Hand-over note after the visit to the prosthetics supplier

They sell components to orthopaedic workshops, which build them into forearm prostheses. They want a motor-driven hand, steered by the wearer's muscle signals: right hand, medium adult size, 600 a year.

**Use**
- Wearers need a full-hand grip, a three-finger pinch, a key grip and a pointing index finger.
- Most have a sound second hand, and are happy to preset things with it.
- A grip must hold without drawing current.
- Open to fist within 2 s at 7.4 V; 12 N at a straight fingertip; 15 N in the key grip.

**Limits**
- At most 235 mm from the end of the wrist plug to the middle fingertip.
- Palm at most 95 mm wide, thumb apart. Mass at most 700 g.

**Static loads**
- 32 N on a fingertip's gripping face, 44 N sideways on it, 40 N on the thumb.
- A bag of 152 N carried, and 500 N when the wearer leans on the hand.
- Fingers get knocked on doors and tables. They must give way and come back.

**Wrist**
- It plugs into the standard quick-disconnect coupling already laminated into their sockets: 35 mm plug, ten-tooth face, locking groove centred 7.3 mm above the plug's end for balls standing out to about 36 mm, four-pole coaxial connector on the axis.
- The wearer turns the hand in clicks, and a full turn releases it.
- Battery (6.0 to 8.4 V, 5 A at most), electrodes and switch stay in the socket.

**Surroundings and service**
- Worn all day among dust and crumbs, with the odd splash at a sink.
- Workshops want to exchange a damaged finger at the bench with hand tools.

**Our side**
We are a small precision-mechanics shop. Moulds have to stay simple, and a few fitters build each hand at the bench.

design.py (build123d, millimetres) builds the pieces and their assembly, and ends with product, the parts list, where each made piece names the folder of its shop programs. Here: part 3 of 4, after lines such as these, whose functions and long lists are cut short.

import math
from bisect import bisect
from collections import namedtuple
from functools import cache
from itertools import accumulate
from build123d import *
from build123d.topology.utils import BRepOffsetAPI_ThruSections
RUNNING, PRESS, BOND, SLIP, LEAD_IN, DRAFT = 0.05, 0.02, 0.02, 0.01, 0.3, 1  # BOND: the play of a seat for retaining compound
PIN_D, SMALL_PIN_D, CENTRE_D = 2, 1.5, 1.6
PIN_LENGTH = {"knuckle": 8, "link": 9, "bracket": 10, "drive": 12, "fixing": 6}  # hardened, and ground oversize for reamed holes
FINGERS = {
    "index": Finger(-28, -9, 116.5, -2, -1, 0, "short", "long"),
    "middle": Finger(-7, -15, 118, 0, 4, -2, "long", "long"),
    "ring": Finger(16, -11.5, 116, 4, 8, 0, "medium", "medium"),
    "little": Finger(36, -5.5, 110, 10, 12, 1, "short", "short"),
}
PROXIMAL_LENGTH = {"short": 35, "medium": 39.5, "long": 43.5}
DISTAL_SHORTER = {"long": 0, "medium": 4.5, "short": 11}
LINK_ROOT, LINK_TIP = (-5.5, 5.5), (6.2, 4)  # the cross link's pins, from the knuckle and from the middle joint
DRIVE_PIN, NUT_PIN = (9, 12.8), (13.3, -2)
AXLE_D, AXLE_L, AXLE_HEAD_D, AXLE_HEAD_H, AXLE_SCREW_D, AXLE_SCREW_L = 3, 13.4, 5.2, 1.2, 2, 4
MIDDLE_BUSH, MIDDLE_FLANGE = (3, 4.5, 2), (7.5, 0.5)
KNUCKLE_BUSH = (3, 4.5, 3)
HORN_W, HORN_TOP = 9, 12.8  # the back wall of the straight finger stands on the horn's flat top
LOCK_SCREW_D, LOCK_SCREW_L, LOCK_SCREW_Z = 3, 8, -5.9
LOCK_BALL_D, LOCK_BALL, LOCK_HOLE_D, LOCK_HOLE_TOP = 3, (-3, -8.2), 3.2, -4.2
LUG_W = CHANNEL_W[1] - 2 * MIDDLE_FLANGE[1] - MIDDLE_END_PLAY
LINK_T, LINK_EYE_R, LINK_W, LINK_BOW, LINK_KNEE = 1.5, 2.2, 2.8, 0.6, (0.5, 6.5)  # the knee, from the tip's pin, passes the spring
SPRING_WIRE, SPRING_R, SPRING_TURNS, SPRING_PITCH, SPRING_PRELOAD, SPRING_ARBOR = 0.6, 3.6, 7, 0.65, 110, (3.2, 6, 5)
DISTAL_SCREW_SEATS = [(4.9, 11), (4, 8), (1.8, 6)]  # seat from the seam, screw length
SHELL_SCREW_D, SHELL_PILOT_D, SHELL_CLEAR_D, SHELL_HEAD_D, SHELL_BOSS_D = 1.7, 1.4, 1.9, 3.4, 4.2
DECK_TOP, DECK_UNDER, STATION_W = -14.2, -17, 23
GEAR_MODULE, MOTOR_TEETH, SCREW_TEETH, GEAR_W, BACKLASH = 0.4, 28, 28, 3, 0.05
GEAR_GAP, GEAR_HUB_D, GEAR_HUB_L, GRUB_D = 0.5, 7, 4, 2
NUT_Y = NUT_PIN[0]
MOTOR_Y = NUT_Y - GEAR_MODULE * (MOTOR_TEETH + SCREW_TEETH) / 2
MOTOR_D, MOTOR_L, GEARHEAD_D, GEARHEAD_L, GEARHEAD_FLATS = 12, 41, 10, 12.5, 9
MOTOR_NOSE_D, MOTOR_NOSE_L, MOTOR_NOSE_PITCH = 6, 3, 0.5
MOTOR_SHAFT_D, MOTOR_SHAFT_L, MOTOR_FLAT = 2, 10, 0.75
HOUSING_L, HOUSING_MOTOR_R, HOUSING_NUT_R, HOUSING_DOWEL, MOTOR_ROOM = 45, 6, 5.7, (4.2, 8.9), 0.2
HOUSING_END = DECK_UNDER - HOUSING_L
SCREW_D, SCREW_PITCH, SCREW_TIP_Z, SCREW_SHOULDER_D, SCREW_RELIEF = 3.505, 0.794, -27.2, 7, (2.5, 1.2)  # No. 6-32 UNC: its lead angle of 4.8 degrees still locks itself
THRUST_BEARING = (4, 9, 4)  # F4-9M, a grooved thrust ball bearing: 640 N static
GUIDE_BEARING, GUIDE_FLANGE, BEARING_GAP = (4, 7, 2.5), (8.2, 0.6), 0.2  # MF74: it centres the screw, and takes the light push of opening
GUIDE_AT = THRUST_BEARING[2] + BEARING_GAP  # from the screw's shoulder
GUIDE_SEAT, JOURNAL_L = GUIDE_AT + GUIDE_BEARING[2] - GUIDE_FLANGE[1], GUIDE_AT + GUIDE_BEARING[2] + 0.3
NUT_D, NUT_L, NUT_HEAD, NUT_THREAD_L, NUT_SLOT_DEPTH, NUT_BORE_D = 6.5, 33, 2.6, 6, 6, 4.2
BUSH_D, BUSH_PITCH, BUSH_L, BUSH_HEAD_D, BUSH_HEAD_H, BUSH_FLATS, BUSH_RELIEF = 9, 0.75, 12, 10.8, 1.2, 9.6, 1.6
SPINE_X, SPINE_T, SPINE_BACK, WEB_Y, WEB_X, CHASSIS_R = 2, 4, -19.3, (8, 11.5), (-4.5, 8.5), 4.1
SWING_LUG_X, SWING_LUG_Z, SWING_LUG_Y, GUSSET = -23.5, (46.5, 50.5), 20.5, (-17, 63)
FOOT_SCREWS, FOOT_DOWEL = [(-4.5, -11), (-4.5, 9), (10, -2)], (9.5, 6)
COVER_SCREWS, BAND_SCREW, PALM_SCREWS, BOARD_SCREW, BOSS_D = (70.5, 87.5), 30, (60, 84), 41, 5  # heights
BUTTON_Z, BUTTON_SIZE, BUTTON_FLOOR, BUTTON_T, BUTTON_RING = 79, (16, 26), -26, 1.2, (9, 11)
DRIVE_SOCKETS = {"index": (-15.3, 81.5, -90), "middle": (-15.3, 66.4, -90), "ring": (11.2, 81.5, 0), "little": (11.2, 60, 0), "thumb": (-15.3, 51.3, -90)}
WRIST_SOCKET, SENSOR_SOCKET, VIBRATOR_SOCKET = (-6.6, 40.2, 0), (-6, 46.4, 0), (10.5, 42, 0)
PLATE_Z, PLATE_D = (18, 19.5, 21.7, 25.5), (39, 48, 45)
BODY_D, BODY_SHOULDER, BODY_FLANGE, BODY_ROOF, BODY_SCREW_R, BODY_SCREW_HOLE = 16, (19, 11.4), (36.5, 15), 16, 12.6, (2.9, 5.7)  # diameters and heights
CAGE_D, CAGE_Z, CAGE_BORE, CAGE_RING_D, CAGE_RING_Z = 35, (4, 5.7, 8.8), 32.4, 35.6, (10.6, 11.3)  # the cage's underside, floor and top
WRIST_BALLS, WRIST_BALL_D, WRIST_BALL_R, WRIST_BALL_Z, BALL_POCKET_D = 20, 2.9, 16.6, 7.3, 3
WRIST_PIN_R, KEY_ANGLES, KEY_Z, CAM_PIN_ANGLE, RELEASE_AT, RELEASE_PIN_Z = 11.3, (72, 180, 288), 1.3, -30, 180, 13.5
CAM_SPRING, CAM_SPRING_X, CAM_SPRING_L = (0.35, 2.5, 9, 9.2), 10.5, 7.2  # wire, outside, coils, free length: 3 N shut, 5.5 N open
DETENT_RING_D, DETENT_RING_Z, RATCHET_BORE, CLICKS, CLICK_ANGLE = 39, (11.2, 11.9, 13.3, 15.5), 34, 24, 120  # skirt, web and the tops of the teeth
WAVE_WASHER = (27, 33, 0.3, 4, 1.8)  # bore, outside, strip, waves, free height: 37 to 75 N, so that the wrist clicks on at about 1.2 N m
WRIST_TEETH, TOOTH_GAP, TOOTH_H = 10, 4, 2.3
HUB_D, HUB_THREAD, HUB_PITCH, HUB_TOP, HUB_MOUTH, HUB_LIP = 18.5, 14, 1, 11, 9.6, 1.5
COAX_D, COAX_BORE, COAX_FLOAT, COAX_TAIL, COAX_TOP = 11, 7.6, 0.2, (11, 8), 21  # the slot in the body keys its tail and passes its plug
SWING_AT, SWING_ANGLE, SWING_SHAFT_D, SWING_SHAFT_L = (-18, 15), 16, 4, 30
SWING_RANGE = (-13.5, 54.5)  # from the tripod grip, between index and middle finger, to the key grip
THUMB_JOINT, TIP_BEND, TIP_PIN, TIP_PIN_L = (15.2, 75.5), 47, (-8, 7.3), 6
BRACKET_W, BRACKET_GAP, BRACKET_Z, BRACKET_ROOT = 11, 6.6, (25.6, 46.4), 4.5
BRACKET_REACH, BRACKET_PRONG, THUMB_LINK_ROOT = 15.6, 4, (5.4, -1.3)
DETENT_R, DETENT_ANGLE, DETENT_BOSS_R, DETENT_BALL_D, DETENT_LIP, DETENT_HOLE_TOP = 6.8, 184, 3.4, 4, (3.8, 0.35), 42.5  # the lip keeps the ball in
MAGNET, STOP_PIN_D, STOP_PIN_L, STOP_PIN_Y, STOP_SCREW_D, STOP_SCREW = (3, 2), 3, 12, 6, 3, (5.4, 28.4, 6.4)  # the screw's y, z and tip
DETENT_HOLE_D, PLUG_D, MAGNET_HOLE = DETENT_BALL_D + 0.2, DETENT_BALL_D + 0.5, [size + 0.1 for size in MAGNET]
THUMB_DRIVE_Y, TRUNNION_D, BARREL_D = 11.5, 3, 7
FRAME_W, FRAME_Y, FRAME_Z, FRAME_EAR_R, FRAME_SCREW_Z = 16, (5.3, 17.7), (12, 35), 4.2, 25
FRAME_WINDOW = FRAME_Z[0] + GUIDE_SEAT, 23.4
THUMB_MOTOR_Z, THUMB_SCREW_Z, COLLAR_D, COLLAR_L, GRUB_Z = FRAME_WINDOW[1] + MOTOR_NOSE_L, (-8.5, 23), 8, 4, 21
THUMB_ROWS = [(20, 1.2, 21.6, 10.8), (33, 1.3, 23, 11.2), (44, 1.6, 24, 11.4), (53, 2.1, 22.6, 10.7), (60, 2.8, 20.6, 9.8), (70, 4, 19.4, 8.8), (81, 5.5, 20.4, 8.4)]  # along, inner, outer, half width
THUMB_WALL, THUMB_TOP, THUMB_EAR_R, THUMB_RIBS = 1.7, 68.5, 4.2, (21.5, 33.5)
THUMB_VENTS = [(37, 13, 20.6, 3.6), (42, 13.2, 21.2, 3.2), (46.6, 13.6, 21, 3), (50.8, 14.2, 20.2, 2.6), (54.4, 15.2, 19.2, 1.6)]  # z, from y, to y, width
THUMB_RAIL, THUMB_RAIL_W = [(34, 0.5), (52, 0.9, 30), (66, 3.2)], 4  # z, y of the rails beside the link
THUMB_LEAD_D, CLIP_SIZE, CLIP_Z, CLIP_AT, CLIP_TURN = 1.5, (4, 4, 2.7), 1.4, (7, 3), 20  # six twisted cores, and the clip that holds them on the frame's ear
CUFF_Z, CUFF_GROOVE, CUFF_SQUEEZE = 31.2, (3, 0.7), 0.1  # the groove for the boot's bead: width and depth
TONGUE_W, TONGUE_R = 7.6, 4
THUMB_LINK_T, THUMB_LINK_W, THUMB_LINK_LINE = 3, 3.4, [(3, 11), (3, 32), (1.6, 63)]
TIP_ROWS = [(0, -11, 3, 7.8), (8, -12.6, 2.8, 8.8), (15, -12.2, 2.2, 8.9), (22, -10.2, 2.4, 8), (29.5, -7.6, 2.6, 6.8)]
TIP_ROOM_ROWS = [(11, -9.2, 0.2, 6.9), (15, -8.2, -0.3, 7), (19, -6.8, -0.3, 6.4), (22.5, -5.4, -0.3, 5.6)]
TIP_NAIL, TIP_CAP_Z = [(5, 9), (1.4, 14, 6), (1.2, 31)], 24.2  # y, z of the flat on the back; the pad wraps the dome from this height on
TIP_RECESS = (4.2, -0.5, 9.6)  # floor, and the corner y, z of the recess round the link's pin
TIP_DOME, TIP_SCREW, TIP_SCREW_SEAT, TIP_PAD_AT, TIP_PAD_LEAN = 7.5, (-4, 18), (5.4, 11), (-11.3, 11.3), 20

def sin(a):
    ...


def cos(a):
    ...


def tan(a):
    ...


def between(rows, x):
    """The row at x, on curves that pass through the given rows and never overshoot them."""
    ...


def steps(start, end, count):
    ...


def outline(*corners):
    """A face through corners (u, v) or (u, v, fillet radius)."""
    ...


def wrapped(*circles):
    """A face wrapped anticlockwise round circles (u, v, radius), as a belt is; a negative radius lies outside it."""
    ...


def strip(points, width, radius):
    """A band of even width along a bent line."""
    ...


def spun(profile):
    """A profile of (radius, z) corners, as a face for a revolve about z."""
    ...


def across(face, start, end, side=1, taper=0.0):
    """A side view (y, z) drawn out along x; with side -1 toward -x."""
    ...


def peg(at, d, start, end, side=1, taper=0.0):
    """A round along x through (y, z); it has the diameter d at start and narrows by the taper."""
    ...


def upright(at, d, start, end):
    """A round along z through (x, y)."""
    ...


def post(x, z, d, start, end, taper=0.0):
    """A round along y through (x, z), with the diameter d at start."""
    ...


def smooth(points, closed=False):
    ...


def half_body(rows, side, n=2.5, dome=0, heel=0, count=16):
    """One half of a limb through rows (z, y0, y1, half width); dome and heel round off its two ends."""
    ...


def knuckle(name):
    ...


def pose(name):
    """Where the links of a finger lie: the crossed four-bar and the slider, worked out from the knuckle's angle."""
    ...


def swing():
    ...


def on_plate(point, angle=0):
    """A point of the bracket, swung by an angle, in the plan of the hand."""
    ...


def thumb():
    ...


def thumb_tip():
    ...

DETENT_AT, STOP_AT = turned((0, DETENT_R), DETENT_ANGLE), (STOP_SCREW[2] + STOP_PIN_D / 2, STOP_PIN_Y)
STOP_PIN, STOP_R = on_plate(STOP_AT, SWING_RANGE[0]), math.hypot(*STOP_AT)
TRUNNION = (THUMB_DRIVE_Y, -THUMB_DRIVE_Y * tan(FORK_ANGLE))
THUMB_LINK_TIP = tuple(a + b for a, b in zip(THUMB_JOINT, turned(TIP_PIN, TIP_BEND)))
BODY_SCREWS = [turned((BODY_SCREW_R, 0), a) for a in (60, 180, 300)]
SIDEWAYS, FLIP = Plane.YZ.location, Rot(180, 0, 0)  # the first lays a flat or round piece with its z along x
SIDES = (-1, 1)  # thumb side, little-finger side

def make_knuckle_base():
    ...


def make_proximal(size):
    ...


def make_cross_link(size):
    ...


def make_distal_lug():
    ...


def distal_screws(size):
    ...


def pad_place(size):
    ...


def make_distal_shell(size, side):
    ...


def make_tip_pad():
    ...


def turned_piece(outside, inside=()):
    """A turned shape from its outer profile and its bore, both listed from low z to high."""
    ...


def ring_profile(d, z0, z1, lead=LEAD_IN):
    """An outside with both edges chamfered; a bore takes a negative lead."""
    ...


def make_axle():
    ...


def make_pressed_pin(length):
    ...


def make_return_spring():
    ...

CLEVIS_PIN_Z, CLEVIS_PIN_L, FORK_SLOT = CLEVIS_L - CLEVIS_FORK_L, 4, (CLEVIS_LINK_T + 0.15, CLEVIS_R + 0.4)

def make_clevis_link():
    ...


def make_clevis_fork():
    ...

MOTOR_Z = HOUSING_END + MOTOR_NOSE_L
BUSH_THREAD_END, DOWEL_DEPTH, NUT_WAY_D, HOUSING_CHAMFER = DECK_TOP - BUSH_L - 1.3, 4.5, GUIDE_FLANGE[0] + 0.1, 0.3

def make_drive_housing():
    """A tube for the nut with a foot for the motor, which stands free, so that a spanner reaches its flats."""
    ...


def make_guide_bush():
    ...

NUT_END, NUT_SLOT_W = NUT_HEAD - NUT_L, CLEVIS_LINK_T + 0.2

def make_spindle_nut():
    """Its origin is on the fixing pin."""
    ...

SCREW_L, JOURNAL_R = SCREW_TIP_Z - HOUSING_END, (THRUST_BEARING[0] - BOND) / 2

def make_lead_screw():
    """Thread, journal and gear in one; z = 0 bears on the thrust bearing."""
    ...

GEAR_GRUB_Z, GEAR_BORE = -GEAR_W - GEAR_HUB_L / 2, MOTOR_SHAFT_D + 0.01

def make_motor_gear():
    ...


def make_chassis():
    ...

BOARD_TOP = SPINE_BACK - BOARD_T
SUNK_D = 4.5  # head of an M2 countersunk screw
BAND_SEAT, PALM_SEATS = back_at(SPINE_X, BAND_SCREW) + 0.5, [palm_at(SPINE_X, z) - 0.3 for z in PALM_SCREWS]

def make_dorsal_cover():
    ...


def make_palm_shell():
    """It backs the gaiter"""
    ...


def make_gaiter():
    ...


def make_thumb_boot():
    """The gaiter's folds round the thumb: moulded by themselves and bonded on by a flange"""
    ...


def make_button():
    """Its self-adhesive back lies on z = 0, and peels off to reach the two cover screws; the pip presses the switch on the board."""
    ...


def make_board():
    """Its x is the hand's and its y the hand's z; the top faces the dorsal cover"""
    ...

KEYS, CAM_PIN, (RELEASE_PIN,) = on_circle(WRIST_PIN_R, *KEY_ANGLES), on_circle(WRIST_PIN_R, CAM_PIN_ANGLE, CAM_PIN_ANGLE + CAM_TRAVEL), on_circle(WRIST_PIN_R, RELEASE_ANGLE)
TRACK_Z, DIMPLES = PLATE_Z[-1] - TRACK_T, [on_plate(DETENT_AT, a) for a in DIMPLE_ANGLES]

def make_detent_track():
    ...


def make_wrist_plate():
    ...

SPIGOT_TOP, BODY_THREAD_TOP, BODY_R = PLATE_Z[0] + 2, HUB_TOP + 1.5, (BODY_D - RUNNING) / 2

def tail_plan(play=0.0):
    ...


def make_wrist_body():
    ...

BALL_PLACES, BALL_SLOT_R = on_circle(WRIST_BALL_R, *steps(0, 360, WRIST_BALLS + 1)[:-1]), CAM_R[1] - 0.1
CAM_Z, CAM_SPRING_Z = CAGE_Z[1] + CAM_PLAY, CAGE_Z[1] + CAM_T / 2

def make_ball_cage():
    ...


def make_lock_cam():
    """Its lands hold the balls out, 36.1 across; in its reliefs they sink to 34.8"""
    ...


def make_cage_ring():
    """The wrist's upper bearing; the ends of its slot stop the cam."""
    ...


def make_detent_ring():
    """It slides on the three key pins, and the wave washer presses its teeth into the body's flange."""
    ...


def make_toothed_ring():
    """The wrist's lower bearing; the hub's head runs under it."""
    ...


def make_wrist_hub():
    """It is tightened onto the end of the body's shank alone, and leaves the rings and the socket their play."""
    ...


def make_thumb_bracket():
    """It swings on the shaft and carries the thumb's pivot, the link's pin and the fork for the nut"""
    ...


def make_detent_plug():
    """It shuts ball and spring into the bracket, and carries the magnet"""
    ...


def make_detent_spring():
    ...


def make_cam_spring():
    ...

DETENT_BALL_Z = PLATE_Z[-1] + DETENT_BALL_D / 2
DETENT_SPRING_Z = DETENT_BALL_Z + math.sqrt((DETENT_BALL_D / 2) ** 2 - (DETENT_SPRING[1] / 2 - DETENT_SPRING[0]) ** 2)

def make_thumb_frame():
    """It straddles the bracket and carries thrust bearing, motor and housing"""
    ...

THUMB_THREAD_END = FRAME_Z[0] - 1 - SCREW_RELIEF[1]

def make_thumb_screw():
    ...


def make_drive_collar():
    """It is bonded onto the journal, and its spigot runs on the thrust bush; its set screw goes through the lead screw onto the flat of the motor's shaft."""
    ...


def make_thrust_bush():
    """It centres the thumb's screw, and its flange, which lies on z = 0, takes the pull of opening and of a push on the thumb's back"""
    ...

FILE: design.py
BARREL_L = BRACKET_GAP - 0.2
TRUNNION_PROFILE = [(TRUNNION_D / 2 - LEAD_IN, -FRAME_W / 2), (TRUNNION_D / 2, LEAD_IN - FRAME_W / 2), (TRUNNION_D / 2, -BARREL_L / 2), (BARREL_D / 2, -BARREL_L / 2),
                    (BARREL_D / 2, BARREL_L / 2), (TRUNNION_D / 2, BARREL_L / 2), (TRUNNION_D / 2, FRAME_W / 2 - LEAD_IN), (TRUNNION_D / 2 - LEAD_IN, FRAME_W / 2)]


def make_trunnion_nut():
    with BuildPart() as nut:
        add(turned_piece(TRUNNION_PROFILE))
        add(post(0, 0, SCREW_D, -5, 5), mode=Mode.SUBTRACT)
    return nut.part


def thumb_link_plan():
    with BuildSketch() as plan:
        add(strip([THUMB_LINK_ROOT, *THUMB_LINK_LINE, THUMB_LINK_TIP], THUMB_LINK_W, 10))
        with Locations(THUMB_LINK_ROOT, THUMB_LINK_TIP):
            Circle(LINK_EYE_R)
    return plan.sketch, [THUMB_LINK_ROOT, THUMB_LINK_TIP]


def make_thumb_link():
    plan, eyes = thumb_link_plan()
    with BuildPart() as link:
        extrude(plan, THUMB_LINK_T)
        add([upright(eye, PIN_D + RUNNING, 0, THUMB_LINK_T) for eye in eyes], mode=Mode.SUBTRACT)
    return link.part


THUMB_SEAT = 10.5


def thumb_waist(side, less=0.0):
    """Half of the housing at the groove for the boot's bead."""
    (width, depth), (y0, y1, half) = CUFF_GROOVE, between(THUMB_ROWS, CUFF_Z)
    return half_body([(CUFF_Z + way * width / 2, y0 + d + less, y1 - d - less, half - d - less) for way, d in ((-1, -0.5), (0, depth), (1, -0.5))], side, n=2.4, count=9)


def thumb_shell_outer(side):
    (y, z), r = THUMB_JOINT, THUMB_EAR_R
    with BuildPart() as outer:
        add(half_body(THUMB_ROWS, side, n=2.4))
        add(upright((0, THUMB_DRIVE_Y), 32, CUFF_Z - 0.45 * CUFF_GROOVE[0], CUFF_Z + 0.45 * CUFF_GROOVE[0]) - thumb_waist(side), mode=Mode.SUBTRACT)
        add(across(outline(*((p[1], p[0], *p[2:]) for p in THUMB_RAIL), (8, THUMB_RAIL[-1][0]), (8, THUMB_RAIL[0][0])), 0, THUMB_RAIL_W, side, 2 * DRAFT))
        add(across(outline((-2, THUMB_TOP), (y - r - 1.5, THUMB_TOP, 3), (y - r, z + r, r - 0.2), (y + r + 1, z + r, r - 0.2), (y + r + 1, z - 3), (30, z - 3), (30, 90), (-2, 90)), 0, 14, side, -DRAFT), mode=Mode.SUBTRACT)
        add([across(outline((y0, at - w / 2, w * 0.4), (y1, at - w / 2, w * 0.4), (y1, at + w / 2, w * 0.4), (y0, at + w / 2, w * 0.4)), 2, 14, side, -DRAFT) for at, y0, y1, w in THUMB_VENTS], mode=Mode.SUBTRACT)
        add([peg(THUMB_JOINT, AXLE_HEAD_D + 0.4, AXLE_L / 2, 14, side, -DRAFT), peg((THUMB_DRIVE_Y, FRAME_SCREW_Z), SUNK_D, THUMB_SEAT, 14, side, -DRAFT),
             peg((THUMB_DRIVE_Y, FRAME_SCREW_Z), SUNK_D, THUMB_SEAT, THUMB_SEAT - (SUNK_D - 2.2) / 2, side, 45)], mode=Mode.SUBTRACT)
    return outer.part


def thumb_shell_room(side):
    """The hollow, less the ear's boss and the ribs that cradle the frame; with the slot for the link and the notch for the tip."""
    rows = [(z - (k == 0), y0 + THUMB_WALL, y1 - THUMB_WALL, half - THUMB_WALL) for k, (z, y0, y1, half) in enumerate(THUMB_ROWS)]
    (y0, y1), (y, z) = FRAME_Y, THUMB_JOINT
    with BuildPart() as room:
        add(half_body(rows, side, n=2.4))
        add([across(outline((-2, at - 0.6), (30, at - 0.6), (30, at + 0.6), (-2, at + 0.6)), 2.6, 14, side, -DRAFT / 2) for at in THUMB_RIBS], mode=Mode.SUBTRACT)
        add([peg(THUMB_JOINT, 2 * THUMB_EAR_R + 4, 0, 14, side, -DRAFT), peg((THUMB_DRIVE_Y, FRAME_SCREW_Z), BOSS_D + 0.4, FRAME_W / 2, 14, side, -DRAFT)], mode=Mode.SUBTRACT)
        add(across(outline((y0 - 0.12, 15), (y1 + 0.12, 15), (y1 + 0.12, FRAME_Z[1] + 0.5), (y0 - 0.12, FRAME_Z[1] + 0.5)), 0, FRAME_W / 2, side, DRAFT / 2))
        add(across(outline((-2, 15), (8, 15), (8, 90), (-2, 90)), 0, THUMB_LINK_T / 2 + 0.3, side))
        add(across(outline((6, z - 7.5), (y, z - 7.5), (y + 3, z - 12), (30, z - 12), (30, 90), (6, 90)), 0, TONGUE_W / 2 + 0.2, side, DRAFT))
        add([peg(THUMB_JOINT, AXLE_D + 0.05, 0, AXLE_L / 2, side), peg((THUMB_DRIVE_Y, FRAME_SCREW_Z), 2.2, 0, THUMB_SEAT - (SUNK_D - 2.2) / 2, side)])
    return room.part


def make_thumb_shell(side):
    with BuildPart() as shell:
        add(thumb_shell_outer(side))
        add(thumb_shell_room(side), mode=Mode.SUBTRACT)
    return shell.part


def tip_pad_place():
    return Pos(0, *TIP_PAD_AT) * Rot(-TIP_PAD_LEAN, 0, 0) * Rot(0, 0, 180)


def thumb_pad_seat():
    """What the pad takes of the tip's side view: the gripping face and the dome."""
    (y, z), lean = TIP_PAD_AT, tan(TIP_PAD_LEAN)
    return outline((y, z), (y + lean * (TIP_CAP_Z - z), TIP_CAP_Z, 3), (8, TIP_CAP_Z), (8, 36), (-22, 36), (-22, z - 1))


def thumb_tip_outer(side):
    r, (floor, y, z) = THUMB_EAR_R + 0.9, TIP_RECESS
    with BuildPart() as outer:
        add(half_body(TIP_ROWS, side, dome=TIP_DOME))
        add(across(outline((-16, 9.5), (-10, 3.8, 4), (-4, 3.8), (0, r + 0.8, 4), (8, r - 1), (8, -6), (-16, -6)), 0, 14, side, -DRAFT), mode=Mode.SUBTRACT)
        add(across(outline((-16, 0), (y, 0), (y, z, 2), (-16, z)), floor, 14, side, -DRAFT), mode=Mode.SUBTRACT)
        add(across(wrapped((0, 0, TONGUE_R), (-2, 8.5, 3)), 0, TONGUE_W / 2, side, DRAFT))
        add([across(thumb_pad_seat(), 0, 12, side, -DRAFT), across(outline(*TIP_NAIL, (5, TIP_NAIL[-1][1])), 0, 12, side, -DRAFT)], mode=Mode.SUBTRACT)
        if side > 0:
            add(peg(TIP_SCREW, SHELL_HEAD_D, TIP_SCREW_SEAT[0], 12, side, -DRAFT), mode=Mode.SUBTRACT)
    return outer.part


def thumb_tip_room(side):
    seat, length = TIP_SCREW_SEAT
    with BuildPart() as room:
        add(half_body(TIP_ROOM_ROWS, side, dome=3, heel=2, count=8))
        add(peg(TIP_SCREW, SHELL_BOSS_D + 0.4, 0, 10, side, -DRAFT), mode=Mode.SUBTRACT)
        add(across(outline((-18, 10.2), (TIP_PIN[0] + 2.7, 10.2, 2.6), (TIP_PIN[0] + 2.7, -2), (-18, -2)), 0, THUMB_LINK_T / 2 + 0.15, side))
        add([peg(TIP_SCREW, SHELL_CLEAR_D if side > 0 else SHELL_PILOT_D, 0, seat if side > 0 else length - seat + 0.8, side),
             peg((0, 0), AXLE_D + 0.2, 0, TONGUE_W / 2, side), peg(TIP_PIN, PIN_D + RUNNING, 0, TIP_PIN_L / 2 + 0.1, side), peg(TIP_PIN, PIN_D - 0.6, 0, 9, side)])
    return room.part


def make_thumb_tip(side):
    with BuildPart() as tip:
        add(thumb_tip_outer(side))
        add(thumb_tip_room(side), mode=Mode.SUBTRACT)
    return tip.part


def make_thumb_pad():
    """It lies flush on the whole gripping face of the tip, and wraps its end."""
    with BuildPart() as pad:
        add([half_body(TIP_ROWS, side, dome=TIP_DOME) for side in (-1, 1)])
        add(across(thumb_pad_seat() - outline(*TIP_NAIL, (5, TIP_NAIL[-1][1])), -12, 12), mode=Mode.INTERSECT)
    return pad.part


# ================================================================ bought parts
def headed(d, length, head, key):
    """A screw that bears on z = 0: its head's profile, and a hexagon socket."""
    with BuildPart() as screw:
        add(turned_piece([(d * 0.38, -length), (d / 2, d * 0.12 - length), *head]))
        with BuildSketch(Plane.XY.offset(head[-1][1])):
            RegularPolygon(key / 2, 6, major_radius=False)
        extrude(amount=-key * 0.7, mode=Mode.SUBTRACT)
    return screw.part


def make_axle_screw():
    r = AXLE_HEAD_D / 2
    return headed(AXLE_SCREW_D, AXLE_SCREW_L, [(AXLE_SCREW_D / 2, 0), (r, 0), (r, AXLE_HEAD_H / 2), (r - 0.7, AXLE_HEAD_H)], 1.5)


def make_sunk_screw(d, length):
    return headed(d, length, [(d / 2, -0.62 * d), (1.12 * d, 0)], {2: 1.3, 2.5: 1.5, 3: 2}[d])


def make_cap_screw(d, length, head_d, key):
    return headed(d, length, [(d / 2, 0), (head_d / 2, 0), (head_d / 2, 0.9 * d), (head_d / 2 - 0.1 * d, d)], key)


def make_set_screw(d, length):
    return headed(d, length, [(d / 2, 0)], {2: 0.9, 3: 1.5}[d])


def make_shell_screw(length):
    r = SHELL_SCREW_D / 2
    with BuildPart() as screw:
        add(turned_piece([(0.15, -length), (r, 1.36 - length), (r, 0), (1.6, 0), (1.6, 0.8), (1.1, 1.4)]))
        with Locations((0, 0, 1.4)):
            Box(1.7, 0.4, 1.4, mode=Mode.SUBTRACT)
            Box(0.4, 1.7, 1.4, mode=Mode.SUBTRACT)
    return screw.part


def make_pin(d, length):
    return turned_piece(ring_profile(d, 0, length, d / 10))


def make_spring_pin():
    return turned_piece(ring_profile(SMALL_PIN_D + 0.04, 0, CLEVIS_PIN_L, 0.15), [(SMALL_PIN_D / 2 - 0.3, 0), (SMALL_PIN_D / 2 - 0.3, CLEVIS_PIN_L)])


def make_ball(d):
    with BuildPart() as ball:
        Sphere(d / 2)
    return ball.part


def make_guide_ring(outer):
    (bore, outside, width), (flange, t) = GUIDE_BEARING, GUIDE_FLANGE
    race = bore / 2 + 0.45
    if outer:
        return turned_piece([*ring_profile(outside, 0, width, 0.1)[:2], (outside / 2, width - t), (flange / 2, width - t), (flange / 2, width)],
                            [(race + 0.5, 0), (race + 0.5, 0.3), (race + 0.05, 0.3), (race + 0.05, width - 0.3), (race + 0.5, width - 0.3), (race + 0.5, width)])
    return turned_piece([(race, 0), (race, width)], [(bore / 2, 0), (bore / 2, width)])


def make_thrust_ring(outer):
    """The housing's washer, or the shaft's washer with the balls in their cage."""
    bore, outside, width = THRUST_BEARING
    z0, z1 = (0.7 * width, width) if outer else (0, 0.7 * width - 0.02)
    return turned_piece(ring_profile(outside - 0.2 * (not outer), z0, z1, 0.1), [(bore / 2 + 0.1 * outer, z) for z in (z0, z1)])


def make_middle_bush():
    """Its flange lies on z = 0."""
    (bore, outside, length), (flange, t) = MIDDLE_BUSH, MIDDLE_FLANGE
    return turned_piece([*ring_profile(outside + 2 * PRESS, t - length, 0, 0.2)[:2], (outside / 2 + PRESS, 0), (flange / 2, 0), (flange / 2, t)], [(bore / 2 + 0.015, z) for z in (t - length, t)])


def make_tube(bore, outside, length):
    return turned_piece([(outside / 2, 0), (outside / 2, length)], [(bore / 2, 0), (bore / 2, length)])


def make_knuckle_bush():
    bore, outside, width = KNUCKLE_BUSH
    return turned_piece(ring_profile(outside + PRESS, 0, width, 0.2), [(bore / 2 + 0.01, 0), (bore / 2 + 0.01, width)])


def make_gearmotor():
    """Encoder, motor and planetary gearhead; its face is z = 0 and its threaded nose points to -z."""
    r, nose, head = MOTOR_D / 2, MOTOR_NOSE_D / 2, GEARHEAD_D / 2
    with BuildPart() as motor:
        add(turned_piece([(nose, -MOTOR_NOSE_L), (nose, 0), (head, 0), (head, GEARHEAD_L), *ring_profile(2 * r, GEARHEAD_L, MOTOR_L)]))
        with Locations(*((0, side * (GEARHEAD_FLATS / 2 + 1), GEARHEAD_L - 3) for side in SIDES)):
            Box(GEARHEAD_D, 2, 4, mode=Mode.SUBTRACT)
        add(upright((0, 0), MOTOR_SHAFT_D + RUNNING, -MOTOR_NOSE_L, 3), mode=Mode.SUBTRACT)
    return motor.part


def make_motor_shaft():
    with BuildPart() as shaft:
        add(upright((0, 0), MOTOR_SHAFT_D, -MOTOR_SHAFT_L, 3))
        with Locations((MOTOR_FLAT, 0, -MOTOR_NOSE_L - 1)):
            Box(2, 4, 10, align=(Align.MIN, Align.CENTER, Align.MAX), mode=Mode.SUBTRACT)
    return shaft.part

def make_coaxial_socket():
    bands = [(COAX_BORE / 2 + 0.3 * (k // 2 % 2), HUB_LIP + 1.4 * ((k + 1) // 2)) for k in range(16)]
    top = BODY_ROOF - COAX_FLOAT
    with BuildPart() as socket:
        revolve(spun([(COAX_D / 2, HUB_LIP), (COAX_D / 2, top), (0, top), (0, bands[-1][1]), *bands[::-1]]), Axis.Z)
        extrude(Plane.XY.offset(top) * tail_plan(0.2), COAX_TOP - top)
    return socket.part


def make_wave_washer():
    """As fitted: it stands on z = 0."""
    bore, outside, t, waves, _ = WAVE_WASHER
    rise = DETENT_RING_Z[1] - CAGE_RING_Z[0] - t
    wave = lambda r, z: smooth([Vector(r * cos(a), r * sin(a), z + rise * (1 + cos(waves * a)) / 2) for a in steps(0, 360, 12 * waves + 1)[:-1]], True)
    rims = [wave(d / 2, z) for d, z in ((bore, 0), (outside, 0), (outside, t), (bore, t))]
    return Solid(Shell([Face.make_surface_from_curves(a, b) for a, b in zip(rims, rims[1:] + rims[:1])])).fix()


def make_lead_clip():
    """Its adhesive back lies on z = 0; the lead runs along y."""
    with BuildPart() as clip:
        Box(*CLIP_SIZE, align=(Align.CENTER, Align.CENTER, Align.MIN))
        with Locations((0, 0, CLIP_Z)):
            Cylinder(THUMB_LEAD_D / 2 + RUNNING, CLIP_SIZE[1], rotation=(90, 0, 0), mode=Mode.SUBTRACT)
            Box(1, *CLIP_SIZE[1:], align=(Align.CENTER, Align.CENTER, Align.MIN), mode=Mode.SUBTRACT)
    return clip.part


def make_connector(width, depth, height, top_entry):
    """A board header with its keyed plug in it; it stands on z = 0."""
    with BuildPart() as connector:
        Box(width, depth, height, align=(Align.CENTER, Align.CENTER, Align.MIN))
        with Locations((0, 0, height + 0.75) if top_entry else (0, depth / 2 + 0.75, height / 2)):
            Box(width - 1, *((depth - 0.8, 1.5) if top_entry else (1.5, height - 0.6)))
    return connector.part


def make_disc(d, height):
    return turned_piece(ring_profile(d, 0, height, 0.15))


def make_hall_sensor():
    with BuildPart() as sensor:
        Box(4, 3, 1.5, align=(Align.CENTER, Align.CENTER, Align.MIN))
        chamfer(sensor.edges().filter_by(Axis.Y).group_by(Axis.Z)[-1], 0.6)
    return sensor.part


# ================================================================ places
def crosswise(frame, at, length):
    """A pin or link that lies along x, in the middle of its frame."""
    return frame * Pos(-length / 2, *at) * SIDEWAYS


def outward(frame, at, x, side):
    """A screw or ring at a distance x from the middle, its z pointing away from it."""
    return frame * Pos(side * x, *at) * Rot(0, side * 90, 0)


def finger_pivots(name):
    return [(pose(name).proximal, (0, z)) for z in (0, PROXIMAL_LENGTH[FINGERS[name].proximal])]


def thrust_bearing_places():
    return [*(knuckle(n) * Pos(0, NUT_Y, HOUSING_END) for n in FINGERS), thumb() * Pos(0, THUMB_DRIVE_Y, FRAME_Z[0])]


def clip_places():
    """The thumb's lead is held beside its pivot, and over the swing axis."""
    return [outward(thumb(), CLIP_AT, FRAME_W / 2, 1) * Rot(0, 0, CLIP_TURN), Pos(*SWING_AT, SWING_LUG_Z[1])]


def motor_places():
    return [*(knuckle(n) * Pos(0, MOTOR_Y, MOTOR_Z) * Rot(0, 0, 90) for n in FINGERS), thumb() * Pos(0, THUMB_DRIVE_Y, THUMB_MOTOR_Z) * Rot(0, 0, 90)]


def shell_screw_places(k):
    return [outward(pose(n).distal, distal_screws(f.distal)[k], DISTAL_SCREW_SEATS[k][0], -1) for n, f in FINGERS.items()]


def on_board(x, z, turn):
    return Pos(x, SPINE_BACK, z) * Rot(-90, 0, 0) * Rot(0, 0, 180 + turn)


def from_back(z, y):
    return Pos(SPINE_X, y, z) * Rot(90, 0, 0)


def fingers_with(**size):
    (key, value), = size.items()
    return [n for n, f in FINGERS.items() if getattr(f, key) == value]


def point(frame, *xyz):
    return [round(v, 3) for v in (frame * Pos(*xyz)).position]


def way(frame, *xyz):
    return [round(v, 5) for v in (frame * Pos(*xyz)).position - frame.position]


# The screw's chamfer wedges the ball onto the floor of the slot, which lifts the root into its dovetail.
LOCK_SCREW_TIP = LOCK_BALL[0] + LOCK_BALL_D * sin(45) - (LOCK_SCREW_Z - LOCK_BALL[1] - 0.38 * LOCK_SCREW_D)
GRUB_L, STOP_SCREW_L, VIBRATOR, VIBRATOR_Z = 3, 6, (8, 3), 43
SENSOR_AT = on_plate(DETENT_AT, SWING_RANGE[0])[0], WEB_Y[0], SWING_LUG_Z[0] + 1.8
WRIST_PLUG, DRIVE_PLUG = (8.9, 6, 15), (12.8, 6.1, 2)

if __name__ == "__main__":
    pin = {name: make_pressed_pin(length) for name, length in PIN_LENGTH.items()}
    spring_pin, knuckle_bush = make_spring_pin(), make_knuckle_bush()
    proximal = {size: make_proximal(size) for size in PROXIMAL_LENGTH}
    cross_link = {size: make_cross_link(size) for size in PROXIMAL_LENGTH}
    shell = {(size, side): make_distal_shell(size, side) for size in DISTAL_SHORTER for side in SIDES}
    shell_screw = [make_shell_screw(length) for _, length in DISTAL_SCREW_SEATS]
    guide_ring, thrust_ring = ([make(outer) for outer in (False, True)] for make in (make_guide_ring, make_thrust_ring))
    middle_bush, arbor, clip = make_middle_bush(), make_tube(*SPRING_ARBOR), make_lead_clip()
    base, lug, pad, axle, axle_screw, spring = make_knuckle_base(), make_distal_lug(), make_tip_pad(), make_axle(), make_axle_screw(), make_return_spring()
    clevis_link, clevis_fork, nut, bush, housing = make_clevis_link(), make_clevis_fork(), make_spindle_nut(), make_guide_bush(), make_drive_housing()
    lead_screw, gear, motor, shaft, grub = make_lead_screw(), make_motor_gear(), make_gearmotor(), make_motor_shaft(), make_set_screw(GRUB_D, GRUB_L)
    ball, wrist_ball, lock_screw = make_ball(LOCK_BALL_D), make_ball(WRIST_BALL_D), make_set_screw(LOCK_SCREW_D, LOCK_SCREW_L)
    long_screw, short_screw, thumb_screw, plate_screw, body_screw = make_sunk_screw(2, 12), make_sunk_screw(2, 10), make_sunk_screw(2, 6), make_sunk_screw(3, 12), make_sunk_screw(2.5, 10)
    drive_socket = make_connector(*DRIVE_PLUG, False)
    link_place = lambda n: crosswise(pose(n).link, (0, 0), LINK_T)
    assembly = Compound(children=[
        make_chassis(),  # Chassis-1
        make_dorsal_cover(),  # Dorsal cover-1
        make_palm_shell(),  # Palm shell-1
        make_gaiter(),  # Gaiter-1
        make_thumb_boot(),  # Thumb boot-1
        from_back(BUTTON_Z, BUTTON_FLOOR) * make_button(),  # Button-1
        *[from_back(z, BUTTON_FLOOR + 0.1) * long_screw for z in COVER_SCREWS],  # Cover screw
        from_back(BAND_SCREW, BAND_SEAT) * short_screw,  # Shell screw-1
        *[from_back(z, y) * FLIP * short_screw for z, y in zip(PALM_SCREWS, PALM_SEATS)],  # Shell screw
        Pos(0, SPINE_BACK) * Rot(90, 0, 0) * make_board(),  # Board-1
        from_back(BOARD_SCREW, BOARD_TOP) * make_cap_screw(2, 6, 3.8, 1.5),  # Board screw-1
        *[on_board(*at) * drive_socket for at in DRIVE_SOCKETS.values()],  # Drive connector
        on_board(*WRIST_SOCKET) * make_connector(*WRIST_PLUG, True),  # Wrist connector-1
        on_board(*SENSOR_SOCKET) * make_connector(5, 2.9, 4.3, True),  # Sensor connector-1
        on_board(*VIBRATOR_SOCKET) * make_connector(4, 2.9, 4.3, True),  # Vibrator connector-1
        Pos(SPINE_X + SPINE_T / 2, 0, VIBRATOR_Z) * Rot(0, 90, 0) * make_disc(*VIBRATOR),  # Vibrator-1
        Pos(*SENSOR_AT) * Rot(90, 0, 0) * make_hall_sensor(),  # Hall sensor-1
        make_wrist_plate(),  # Wrist plate-1
        *[Pos(*at, PLATE_Z[0] + 0.09) * FLIP * plate_screw for at in FOOT_SCREWS],  # Plate screw
        Pos(*FOOT_DOWEL, PLATE_Z[2]) * pin["knuckle"],  # Plate dowel-1
        Pos(0, 0, TRACK_Z) * make_detent_track(),  # Detent track-1
        Pos(*RELEASE_PIN, RELEASE_PIN_Z) * pin["fixing"],  # Release pin-1
        make_wrist_body(),  # Wrist body-1
        *[Pos(*at, BODY_FLANGE[1] + 0.05) * FLIP * body_screw for at in BODY_SCREWS],  # Body screw
        make_detent_ring(),  # Detent ring-1
        Pos(0, 0, CAGE_RING_Z[0]) * make_wave_washer(),  # Wave washer-1
        Pos(0, 0, CAM_Z) * make_lock_cam(),  # Lock cam-1
        Pos(*CAM_PIN[0], CAM_Z) * pin["link"],  # Cam pin-1
        Pos(CAM_SPRING_X, -CAM_SPRING_L / 2, CAM_SPRING_Z) * Rot(-90, 0, 0) * make_cam_spring(),  # Cam spring-1
        make_cage_ring(),  # Cage ring-1
        make_ball_cage(),  # Ball cage-1
        *[Pos(*at, WRIST_BALL_Z) * wrist_ball for at in BALL_PLACES],  # Wrist ball
        make_toothed_ring(),  # Toothed ring-1
        *[Pos(*at, KEY_Z) * pin["drive"] for at in KEYS],  # Key pin
        make_wrist_hub(),  # Wrist hub-1
        make_coaxial_socket(),  # Coaxial socket-1
        *[knuckle(n) * housing for n in FINGERS],  # Drive housing
        *[knuckle(n) * Pos(*HOUSING_DOWEL, DECK_TOP - PIN_LENGTH["fixing"]) * pin["fixing"] for n in FINGERS],  # Housing dowel
        *[knuckle(n) * Pos(0, NUT_Y, DECK_TOP) * bush for n in FINGERS],  # Guide bush
        *[place * motor for place in motor_places()[:4]],  # Gearmotor
        motor_places()[4] * motor,  # Thumb gearmotor-1
        *[place * shaft for place in motor_places()[:4]],  # Gearmotor shaft
        motor_places()[4] * shaft,  # Thumb gearmotor shaft-1
        *[place * Pos(0, 0, -MOTOR_NOSE_L - GEAR_GAP) * gear for place in motor_places()[:4]],  # Motor gear
        *[outward(place, (0, GEAR_GRUB_Z - MOTOR_NOSE_L - GEAR_GAP), MOTOR_FLAT + GRUB_L, 1) * grub for place in motor_places()[:4]],  # Shaft set screw
        outward(motor_places()[4], (0, GRUB_Z - THUMB_MOTOR_Z), MOTOR_FLAT + GRUB_L, 1) * grub,  # Shaft set screw-5
        *[place * thrust_ring[0] for place in thrust_bearing_places()],  # Thrust bearing inner ring
        *[place * thrust_ring[1] for place in thrust_bearing_places()],  # Thrust bearing outer ring
        *[place * Pos(0, 0, GUIDE_AT) * guide_ring[0] for place in thrust_bearing_places()[:4]],  # Guide bearing inner ring
        *[place * Pos(0, 0, GUIDE_AT) * guide_ring[1] for place in thrust_bearing_places()[:4]],  # Guide bearing outer ring
        *[place * Rot(0, 0, 90 + 180 / SCREW_TEETH) * lead_screw for place in thrust_bearing_places()[:4]],  # Lead screw
        *[pose(n).nut * nut for n in FINGERS],  # Spindle nut
        *[crosswise(pose(n).nut, (0, 0), PIN_LENGTH["fixing"]) * pin["fixing"] for n in FINGERS],  # Fixing pin
        *[pose(n).clevis * clevis_link for n in FINGERS],  # Clevis link
        *[pose(n).clevis * clevis_fork for n in FINGERS],  # Clevis fork
        *[crosswise(pose(n).clevis, (0, CLEVIS_PIN_Z), CLEVIS_PIN_L) * spring_pin for n in FINGERS],  # Clevis pin
        *[crosswise(pose(n).proximal, DRIVE_PIN, PIN_LENGTH["drive"]) * pin["drive"] for n in FINGERS],  # Drive pin
        *[knuckle(n) * base for n in FINGERS],  # Knuckle base
        *[knuckle(n) * Pos(0, *LOCK_BALL) * ball for n in FINGERS],  # Locking ball
        *[knuckle(n) * Pos(0, LOCK_SCREW_TIP + LOCK_SCREW_L, LOCK_SCREW_Z) * Rot(-90, 0, 0) * lock_screw for n in FINGERS],  # Locking screw
        *[crosswise(knuckle(n), LINK_ROOT, PIN_LENGTH["knuckle"]) * pin["knuckle"] for n in FINGERS],  # Knuckle pin
        *[outward(knuckle(n), (0, 0), HORN_W / 2 - KNUCKLE_BUSH[2], side) * knuckle_bush for n in FINGERS for side in SIDES],  # Knuckle bush
        *[outward(*finger_pivots(n)[1], LUG_W / 2, side) * middle_bush for n in FINGERS for side in SIDES],  # Middle bush
        *[crosswise(*finger_pivots(n)[1], SPRING_ARBOR[2]) * arbor for n in FINGERS],  # Spring arbor
        *[crosswise(frame, at, 0) * axle for n in FINGERS for frame, at in finger_pivots(n)],  # Axle
        *[outward(frame, at, AXLE_L / 2, side) * axle_screw for n in FINGERS for frame, at in finger_pivots(n) for side in SIDES],  # Axle screw
        *[pose(n).proximal * proximal["short"] for n in fingers_with(proximal="short")],  # Short proximal
        *[pose(n).proximal * proximal["medium"] for n in fingers_with(proximal="medium")],  # Medium proximal
        *[pose(n).proximal * proximal["long"] for n in fingers_with(proximal="long")],  # Long proximal
        *[link_place(n) * cross_link["short"] for n in fingers_with(proximal="short")],  # Short cross link
        *[link_place(n) * cross_link["medium"] for n in fingers_with(proximal="medium")],  # Medium cross link
        *[link_place(n) * cross_link["long"] for n in fingers_with(proximal="long")],  # Long cross link
        *[pose(n).proximal * Pos(0, *finger_pivots(n)[1][1]) * spring for n in FINGERS],  # Return spring
        *[pose(n).distal * lug for n in FINGERS],  # Distal lug
        *[crosswise(pose(n).distal, LINK_TIP, PIN_LENGTH["link"]) * pin["link"] for n in FINGERS],  # Link pin
        *[pose(n).distal * shell["short", -1] for n in fingers_with(distal="short")],  # Short distal radial half
        *[pose(n).distal * shell["short", 1] for n in fingers_with(distal="short")],  # Short distal ulnar half
        *[pose(n).distal * shell["medium", -1] for n in fingers_with(distal="medium")],  # Medium distal radial half
        *[pose(n).distal * shell["medium", 1] for n in fingers_with(distal="medium")],  # Medium distal ulnar half
        *[pose(n).distal * shell["long", -1] for n in fingers_with(distal="long")],  # Long distal radial half
        *[pose(n).distal * shell["long", 1] for n in fingers_with(distal="long")],  # Long distal ulnar half
        *[place * shell_screw[0] for place in shell_screw_places(0)],  # Root screw
        *[place * shell_screw[1] for place in shell_screw_places(1)],  # Middle screw
        *[place * shell_screw[2] for place in shell_screw_places(2)],  # Tip screw
        *[pose(n).distal * pad_place(f.distal) * pad for n, f in FINGERS.items()],  # Tip pad
        Pos(*SWING_AT, SWING_LUG_Z[1] - SWING_SHAFT_L) * make_pin(SWING_SHAFT_D, SWING_SHAFT_L),  # Swing shaft-1
        Pos(*STOP_PIN, PLATE_Z[1]) * make_pin(STOP_PIN_D, STOP_PIN_L),  # Stop pin-1
        swing() * make_thumb_bracket(),  # Thumb bracket-1
        outward(swing(), STOP_SCREW[:2], STOP_SCREW_L - STOP_SCREW[2], -1) * make_set_screw(STOP_SCREW_D, STOP_SCREW_L),  # Stop screw-1
        swing() * Pos(*DETENT_AT, DETENT_BALL_Z) * make_ball(DETENT_BALL_D),  # Detent ball-1
        swing() * Pos(*DETENT_AT, DETENT_SPRING_Z) * make_detent_spring(),  # Detent spring-1
        swing() * Pos(*DETENT_AT, DETENT_HOLE_TOP) * make_detent_plug(),  # Detent plug-1
        swing() * Pos(*DETENT_AT, BRACKET_Z[1] - MAGNET_HOLE[1]) * make_disc(*MAGNET),  # Magnet-1
        *[place * clip for place in clip_places()],  # Lead clip
        thumb() * make_thumb_frame(),  # Thumb frame-1
        crosswise(thumb(), (0, 0), FRAME_W) * make_pin(AXLE_D, FRAME_W),  # Thumb pivot-1
        thumb() * Pos(0, THUMB_DRIVE_Y) * make_thumb_screw(),  # Thumb lead screw-1
        thumb() * Pos(0, THUMB_DRIVE_Y, FRAME_WINDOW[0]) * make_thrust_bush(),  # Thrust bush-1
        thumb() * Pos(0, THUMB_DRIVE_Y, GRUB_Z) * make_drive_collar(),  # Drive collar-1
        thumb() * Pos(0, *TRUNNION) * Rot(0, 90, 0) * Rot(0, 0, 90) * make_trunnion_nut(),  # Trunnion nut-1
        crosswise(thumb(), (0, 0), THUMB_LINK_T) * make_thumb_link(),  # Thumb link-1
        crosswise(thumb(), THUMB_LINK_ROOT, PIN_LENGTH["bracket"]) * pin["bracket"],  # Bracket pin-1
        thumb() * make_thumb_shell(-1),  # Thumb housing radial half-1
        thumb() * make_thumb_shell(1),  # Thumb housing ulnar half-1
        *[outward(thumb(), (THUMB_DRIVE_Y, FRAME_SCREW_Z), THUMB_SEAT, side) * thumb_screw for side in SIDES],  # Housing screw
        crosswise(thumb(), THUMB_JOINT, 0) * axle,  # Axle-9
        *[outward(thumb(), THUMB_JOINT, AXLE_L / 2, side) * axle_screw for side in SIDES],  # Thumb axle screw
        thumb_tip() * make_thumb_tip(-1),  # Thumb tip radial half-1
        thumb_tip() * make_thumb_tip(1),  # Thumb tip ulnar half-1
        crosswise(thumb_tip(), TIP_PIN, TIP_PIN_L) * make_pin(PIN_D, TIP_PIN_L),  # Thumb tip pin-1
        outward(thumb_tip(), TIP_SCREW, TIP_SCREW_SEAT[0], 1) * shell_screw[0],  # Root screw-5
        thumb_tip() * make_thumb_pad(),  # Thumb pad-1
    ])

    # ============================================================ pieces
    BLACK, RUBBER = "#2b2826 plastic", "#2e2e2f rubber"
    ALUMINIUM, STAINLESS, HARDENED, NYLON = "aluminium 7075-T6", "stainless steel 303", "stainless steel 420", "PA6-GF30"

    def thread(male, d, pitch, start, end):
        return {"male": male, "d": d, "pitch": pitch, "from": list(start), "to": list(end)}

    def made(name, material, finish, *threads):
        return {name: {"folder": name.lower().replace(" ", "_"), "material": material, "finish": finish, **({"threads": list(threads)} if threads else {})}}

    def hard_dowel(d, length):
        return {"bought": f"hardened dowel pin ISO 8734 {d}x{length}", "finish": "stainless steel", "material": HARDENED}

    def unit(name, finish, material, grams, **more):
        return {"bought": name, "finish": finish, "material": material, "grams": grams, **more}

    GEARMOTOR, THUMB_MOTOR = (f"DC motor 12 mm, 7.4 V, 19000 rpm, 3.7 mNm/A, 1.85 ohm, with {ratio}:1 gearhead and encoder" for ratio in (16, 21))
    nose_thread = [thread(True, MOTOR_NOSE_D, MOTOR_NOSE_PITCH, (0, 0, 0), (0, 0, -MOTOR_NOSE_L))]
    axle_thread = [thread(True, AXLE_SCREW_D, 0.4, (0, 0, 0), (0, 0, -AXLE_SCREW_L))]
    # Screws in metal, the motors' noses, the guide bushes and the hub go in with a releasable thread-locker.
    # Lead screws, gears, the thumb's thrust bush, fork and detent, and the wrist's bearings, cam and ratchet are packed with PTFE grease.
    pieces = {
        **made("Chassis", ALUMINIUM, "aluminium"),
        **made("Dorsal cover", "PC-ABS", "#26211e paint"),
        **made("Palm shell", "PC-ABS", BLACK),
        **made("Gaiter", "rubber CR", RUBBER),
        **made("Thumb boot", "rubber CR", RUBBER),
        **made("Button", "rubber CR", "#242424 rubber"),
        **made("Board", "FR4", "green plastic"),
        **made("Wrist plate", ALUMINIUM, "aluminium"),
        **made("Wrist body", ALUMINIUM, "brass", thread(False, HUB_THREAD, HUB_PITCH, (0, 0, TOOTH_H), (0, 0, BODY_THREAD_TOP))),
        **made("Detent ring", "acetal (POM)", "black plastic"),
        **made("Cage ring", "brass C360", "brass"),
        **made("Ball cage", ALUMINIUM, "#77736f paint"),
        **made("Lock cam", HARDENED, "stainless steel"),
        **made("Cam spring", "stainless steel 304", "stainless steel"),
        **made("Detent track", HARDENED, "stainless steel"),
        **made("Detent plug", STAINLESS, "stainless steel"),
        **made("Toothed ring", "brass C360", "brass"),
        **made("Wrist hub", ALUMINIUM, "#77736f paint", thread(True, HUB_THREAD, HUB_PITCH, (0, 0, HUB_TOP), (0, 0, TOOTH_H + 2))),
        **made("Drive housing", "aluminium 6063-T6", "aluminium", thread(False, BUSH_D, BUSH_PITCH, (0, NUT_Y, DECK_UNDER), (0, NUT_Y, BUSH_THREAD_END))),
        **made("Guide bush", STAINLESS, "stainless steel", thread(True, BUSH_D, BUSH_PITCH, (0, 0, -BUSH_L), (0, 0, -BUSH_RELIEF))),
        **made("Motor gear", "brass C360", "brass"),
        **made("Lead screw", STAINLESS, "stainless steel", thread(True, SCREW_D, SCREW_PITCH, (0, 0, SCREW_L), (0, 0, JOURNAL_L + SCREW_RELIEF[1]))),
        **made("Spindle nut", "phosphor bronze", "nickel", thread(False, SCREW_D, SCREW_PITCH, (0, 0, NUT_END), (0, 0, NUT_END + NUT_THREAD_L))),
        **made("Clevis link", "brass C260", "brass"),
        **made("Clevis fork", "brass C360", "brass"),
        **made("Knuckle base", "aluminium A356", "aluminium"),
        **made("Axle", HARDENED, "stainless steel"),
        **made("Distal lug", ALUMINIUM, "black paint"),
        **made("Tip pad", "rubber NBR", RUBBER),
        **made("Thumb pad", "rubber NBR", RUBBER),
        **made("Thumb bracket", ALUMINIUM, "aluminium"),
        **made("Detent spring", "spring steel", "zinc steel"),
        **made("Thumb frame", ALUMINIUM, "aluminium"),
        **made("Thumb lead screw", STAINLESS, "stainless steel", thread(True, SCREW_D, SCREW_PITCH, (0, 0, THUMB_SCREW_Z[0]), (0, 0, THUMB_THREAD_END))),
        **made("Thrust bush", "phosphor bronze", "bronze"),
        **made("Drive collar", STAINLESS, "stainless steel"),
        **made("Trunnion nut", "phosphor bronze", "bronze", thread(False, SCREW_D, SCREW_PITCH, (0, -BARREL_D / 2, 0), (0, BARREL_D / 2, 0))),
        **made("Thumb link", "stainless spring steel 301", "stainless steel"),
        **made("Return spring", "spring steel", "blackened steel"),
        "Gearmotor": unit(GEARMOTOR, "blackened steel", "steel", 22, threads=nose_thread),
        "Thumb gearmotor": unit(THUMB_MOTOR, "blackened steel", "steel", 22, threads=nose_thread),
        "Gearmotor shaft": unit(GEARMOTOR, "steel", "steel", 0.3),
        "Thumb gearmotor shaft": unit(THUMB_MOTOR, "steel", "steel", 0.3),

        **{f"Thrust bearing {ring} ring": unit("thrust ball bearing F4-9M, 4 x 9 x 4", "steel", "bearing steel 100Cr6", grams) for ring, grams in (("inner", 0.9), ("outer", 0.5))},
        **{f"Guide bearing {ring} ring": unit("flanged ball bearing MF74ZZ, 4 x 7 x 2.5", "steel", "bearing steel 100Cr6", grams) for ring, grams in (("inner", 0.15), ("outer", 0.25))},
        "Middle bush": unit("flanged polymer bush GFM-0304-02, 3 x 4.5 x 2", "dark grey plastic", "PA6-GF30", 0.05),
        "Spring arbor": unit("nylon spacer 3.2 x 6 x 5", "black plastic", "PA6", 0.1),
        "Wave washer": unit("wave spring washer 27 x 33 x 0.3, 4 waves, 1.8 free", "stainless steel", "stainless spring steel 301", 0.7, flexible=True),
        "Lead clip": unit("self-adhesive wire clip 4 x 4, for a 1.5 mm lead", "black plastic", "PA6", 0.04),
        "Coaxial socket": unit("coaxial wrist socket, 4 poles, 5 A", "dark grey plastic", "PA6", 3),
        "Drive connector": unit("Molex Pico-Lock 6-way side-entry header with latching plug, 2.5 A", "black plastic", "PA6", 0.3),
        "Wrist connector": unit("Molex Nano-Fit 2 x 2 header with latching plug, 6.5 A", "black plastic", "PA6", 1.2),
        "Sensor connector": unit("JST SH 3-way header with plug", "white plastic", "PA6", 0.1),
        "Vibrator connector": unit("JST SH 2-way header with plug", "white plastic", "PA6", 0.1),
        "Knuckle bush": unit("PTFE-lined steel bush 3 x 4.5 x 3", "bronze", "steel", 0.2),
        "Vibrator": unit("coin vibrator 8 x 3, 3 V 80 mA", "steel", "steel", 0.8),
        "Hall sensor": unit("Hall sensor SS49E, 3.3 V, with lead", "black plastic", "PA6", 0.1),
        "Axle screw": unit("wafer-head socket screw M2x4", "stainless steel", "stainless steel 304", 0.25, threads=axle_thread),
        "Thumb axle screw": unit("wafer-head socket screw M2x4, brass-coloured", "brass", "stainless steel 304", 0.25, threads=axle_thread),
        **{name: {"bought": size, "finish": "stainless steel"} for name, size in {
            "Cover screw": "ISO10642 M2x12", "Shell screw": "ISO10642 M2x10", "Housing screw": "ISO10642 M2x6", "Plate screw": "ISO10642 M3x12", "Body screw": "ISO10642 M2.5x10",
            "Board screw": "ISO4762 M2x6", "Shaft set screw": "ISO4026 M2x3", "Locking screw": "ISO4026 M3x8", "Stop screw": "ISO4026 M3x6", "Magnet": "MAGNET 3x2",
            "Locking ball": "BALL 3", "Detent ball": "BALL 4", "Wrist ball": f"BALL {WRIST_BALL_D}"}.items()},
        **{f"{name} screw": {"bought": f"TAPPING {SHELL_SCREW_D}x{length}", "finish": "blackened steel"} for name, (_, length) in zip(("Root", "Middle", "Tip"), DISTAL_SCREW_SEATS)},
        "Clevis pin": {"bought": f"spring pin ISO 8752 {SMALL_PIN_D}x{CLEVIS_PIN_L}", "finish": "blackened steel", "material": "spring steel"},
        "Thumb tip pin": {"bought": f"ISO2338 {PIN_D}x{TIP_PIN_L}", "finish": "stainless steel"},
        "Thumb pivot": hard_dowel(AXLE_D, FRAME_W), "Swing shaft": hard_dowel(SWING_SHAFT_D, SWING_SHAFT_L), "Stop pin": hard_dowel(STOP_PIN_D, STOP_PIN_L),
    }
    for name in PIN_LENGTH:
        pieces |= made(f"{name.capitalize()} pin", HARDENED, "stainless steel")
    pieces |= {name: {**pieces[f"{like} pin"]} for name, like in {"Housing dowel": "Fixing", "Release pin": "Fixing", "Plate dowel": "Knuckle", "Cam pin": "Link", "Key pin": "Drive"}.items()}
    pieces["Return spring"]["flexible"] = True
    for size in ("Short", "Medium", "Long"):
        pieces |= made(f"{size} proximal", "stainless steel 17-4PH", "#2b2826 paint") | made(f"{size} cross link", "stainless spring steel 301", "stainless steel")
    for name in ("Short distal", "Medium distal", "Long distal", "Thumb housing", "Thumb tip"):
        pieces |= made(f"{name} radial half", NYLON, BLACK) | made(f"{name} ulnar half", NYLON, BLACK)

    # ============================================================ mechanism and order of assembly
    bodies, joins, joints, loops, couples, springs, drives, tools, stops = {"coupling": [], "palm": []}, [], [], [], [], [], [], [], []
    UP, DOWN, BACK, FRONT = [0, 0, 1], [0, 0, -1], [0, -1, 0], [0, 1, 0]

    def put(copies, direction=None, travel=15, **more):
        return {"put": [copies] if isinstance(copies, str) else list(copies), **({"from": direction, "travel": travel} if direction else {}), **more}

    def copies(name, *numbers):
        return [f"{name}-{k}" for k in numbers]

    def rings(name, k):
        return [f"{name} outer ring-{k}", f"{name} inner ring-{k}"]

    def hinge(name, on, moves, frame, at, axis=(-1, 0, 0), **more):
        return {"name": name, "type": "hinge", "on": on, "moves": moves, "at": point(frame, 0, *at), "axis": way(frame, *axis), **more}

    def loop(first, second, frame, at, **more):
        return {"between": [first, second], "at": point(frame, 0, *at), "axis": way(frame, 1, 0, 0), **more}

    finger_steps = []
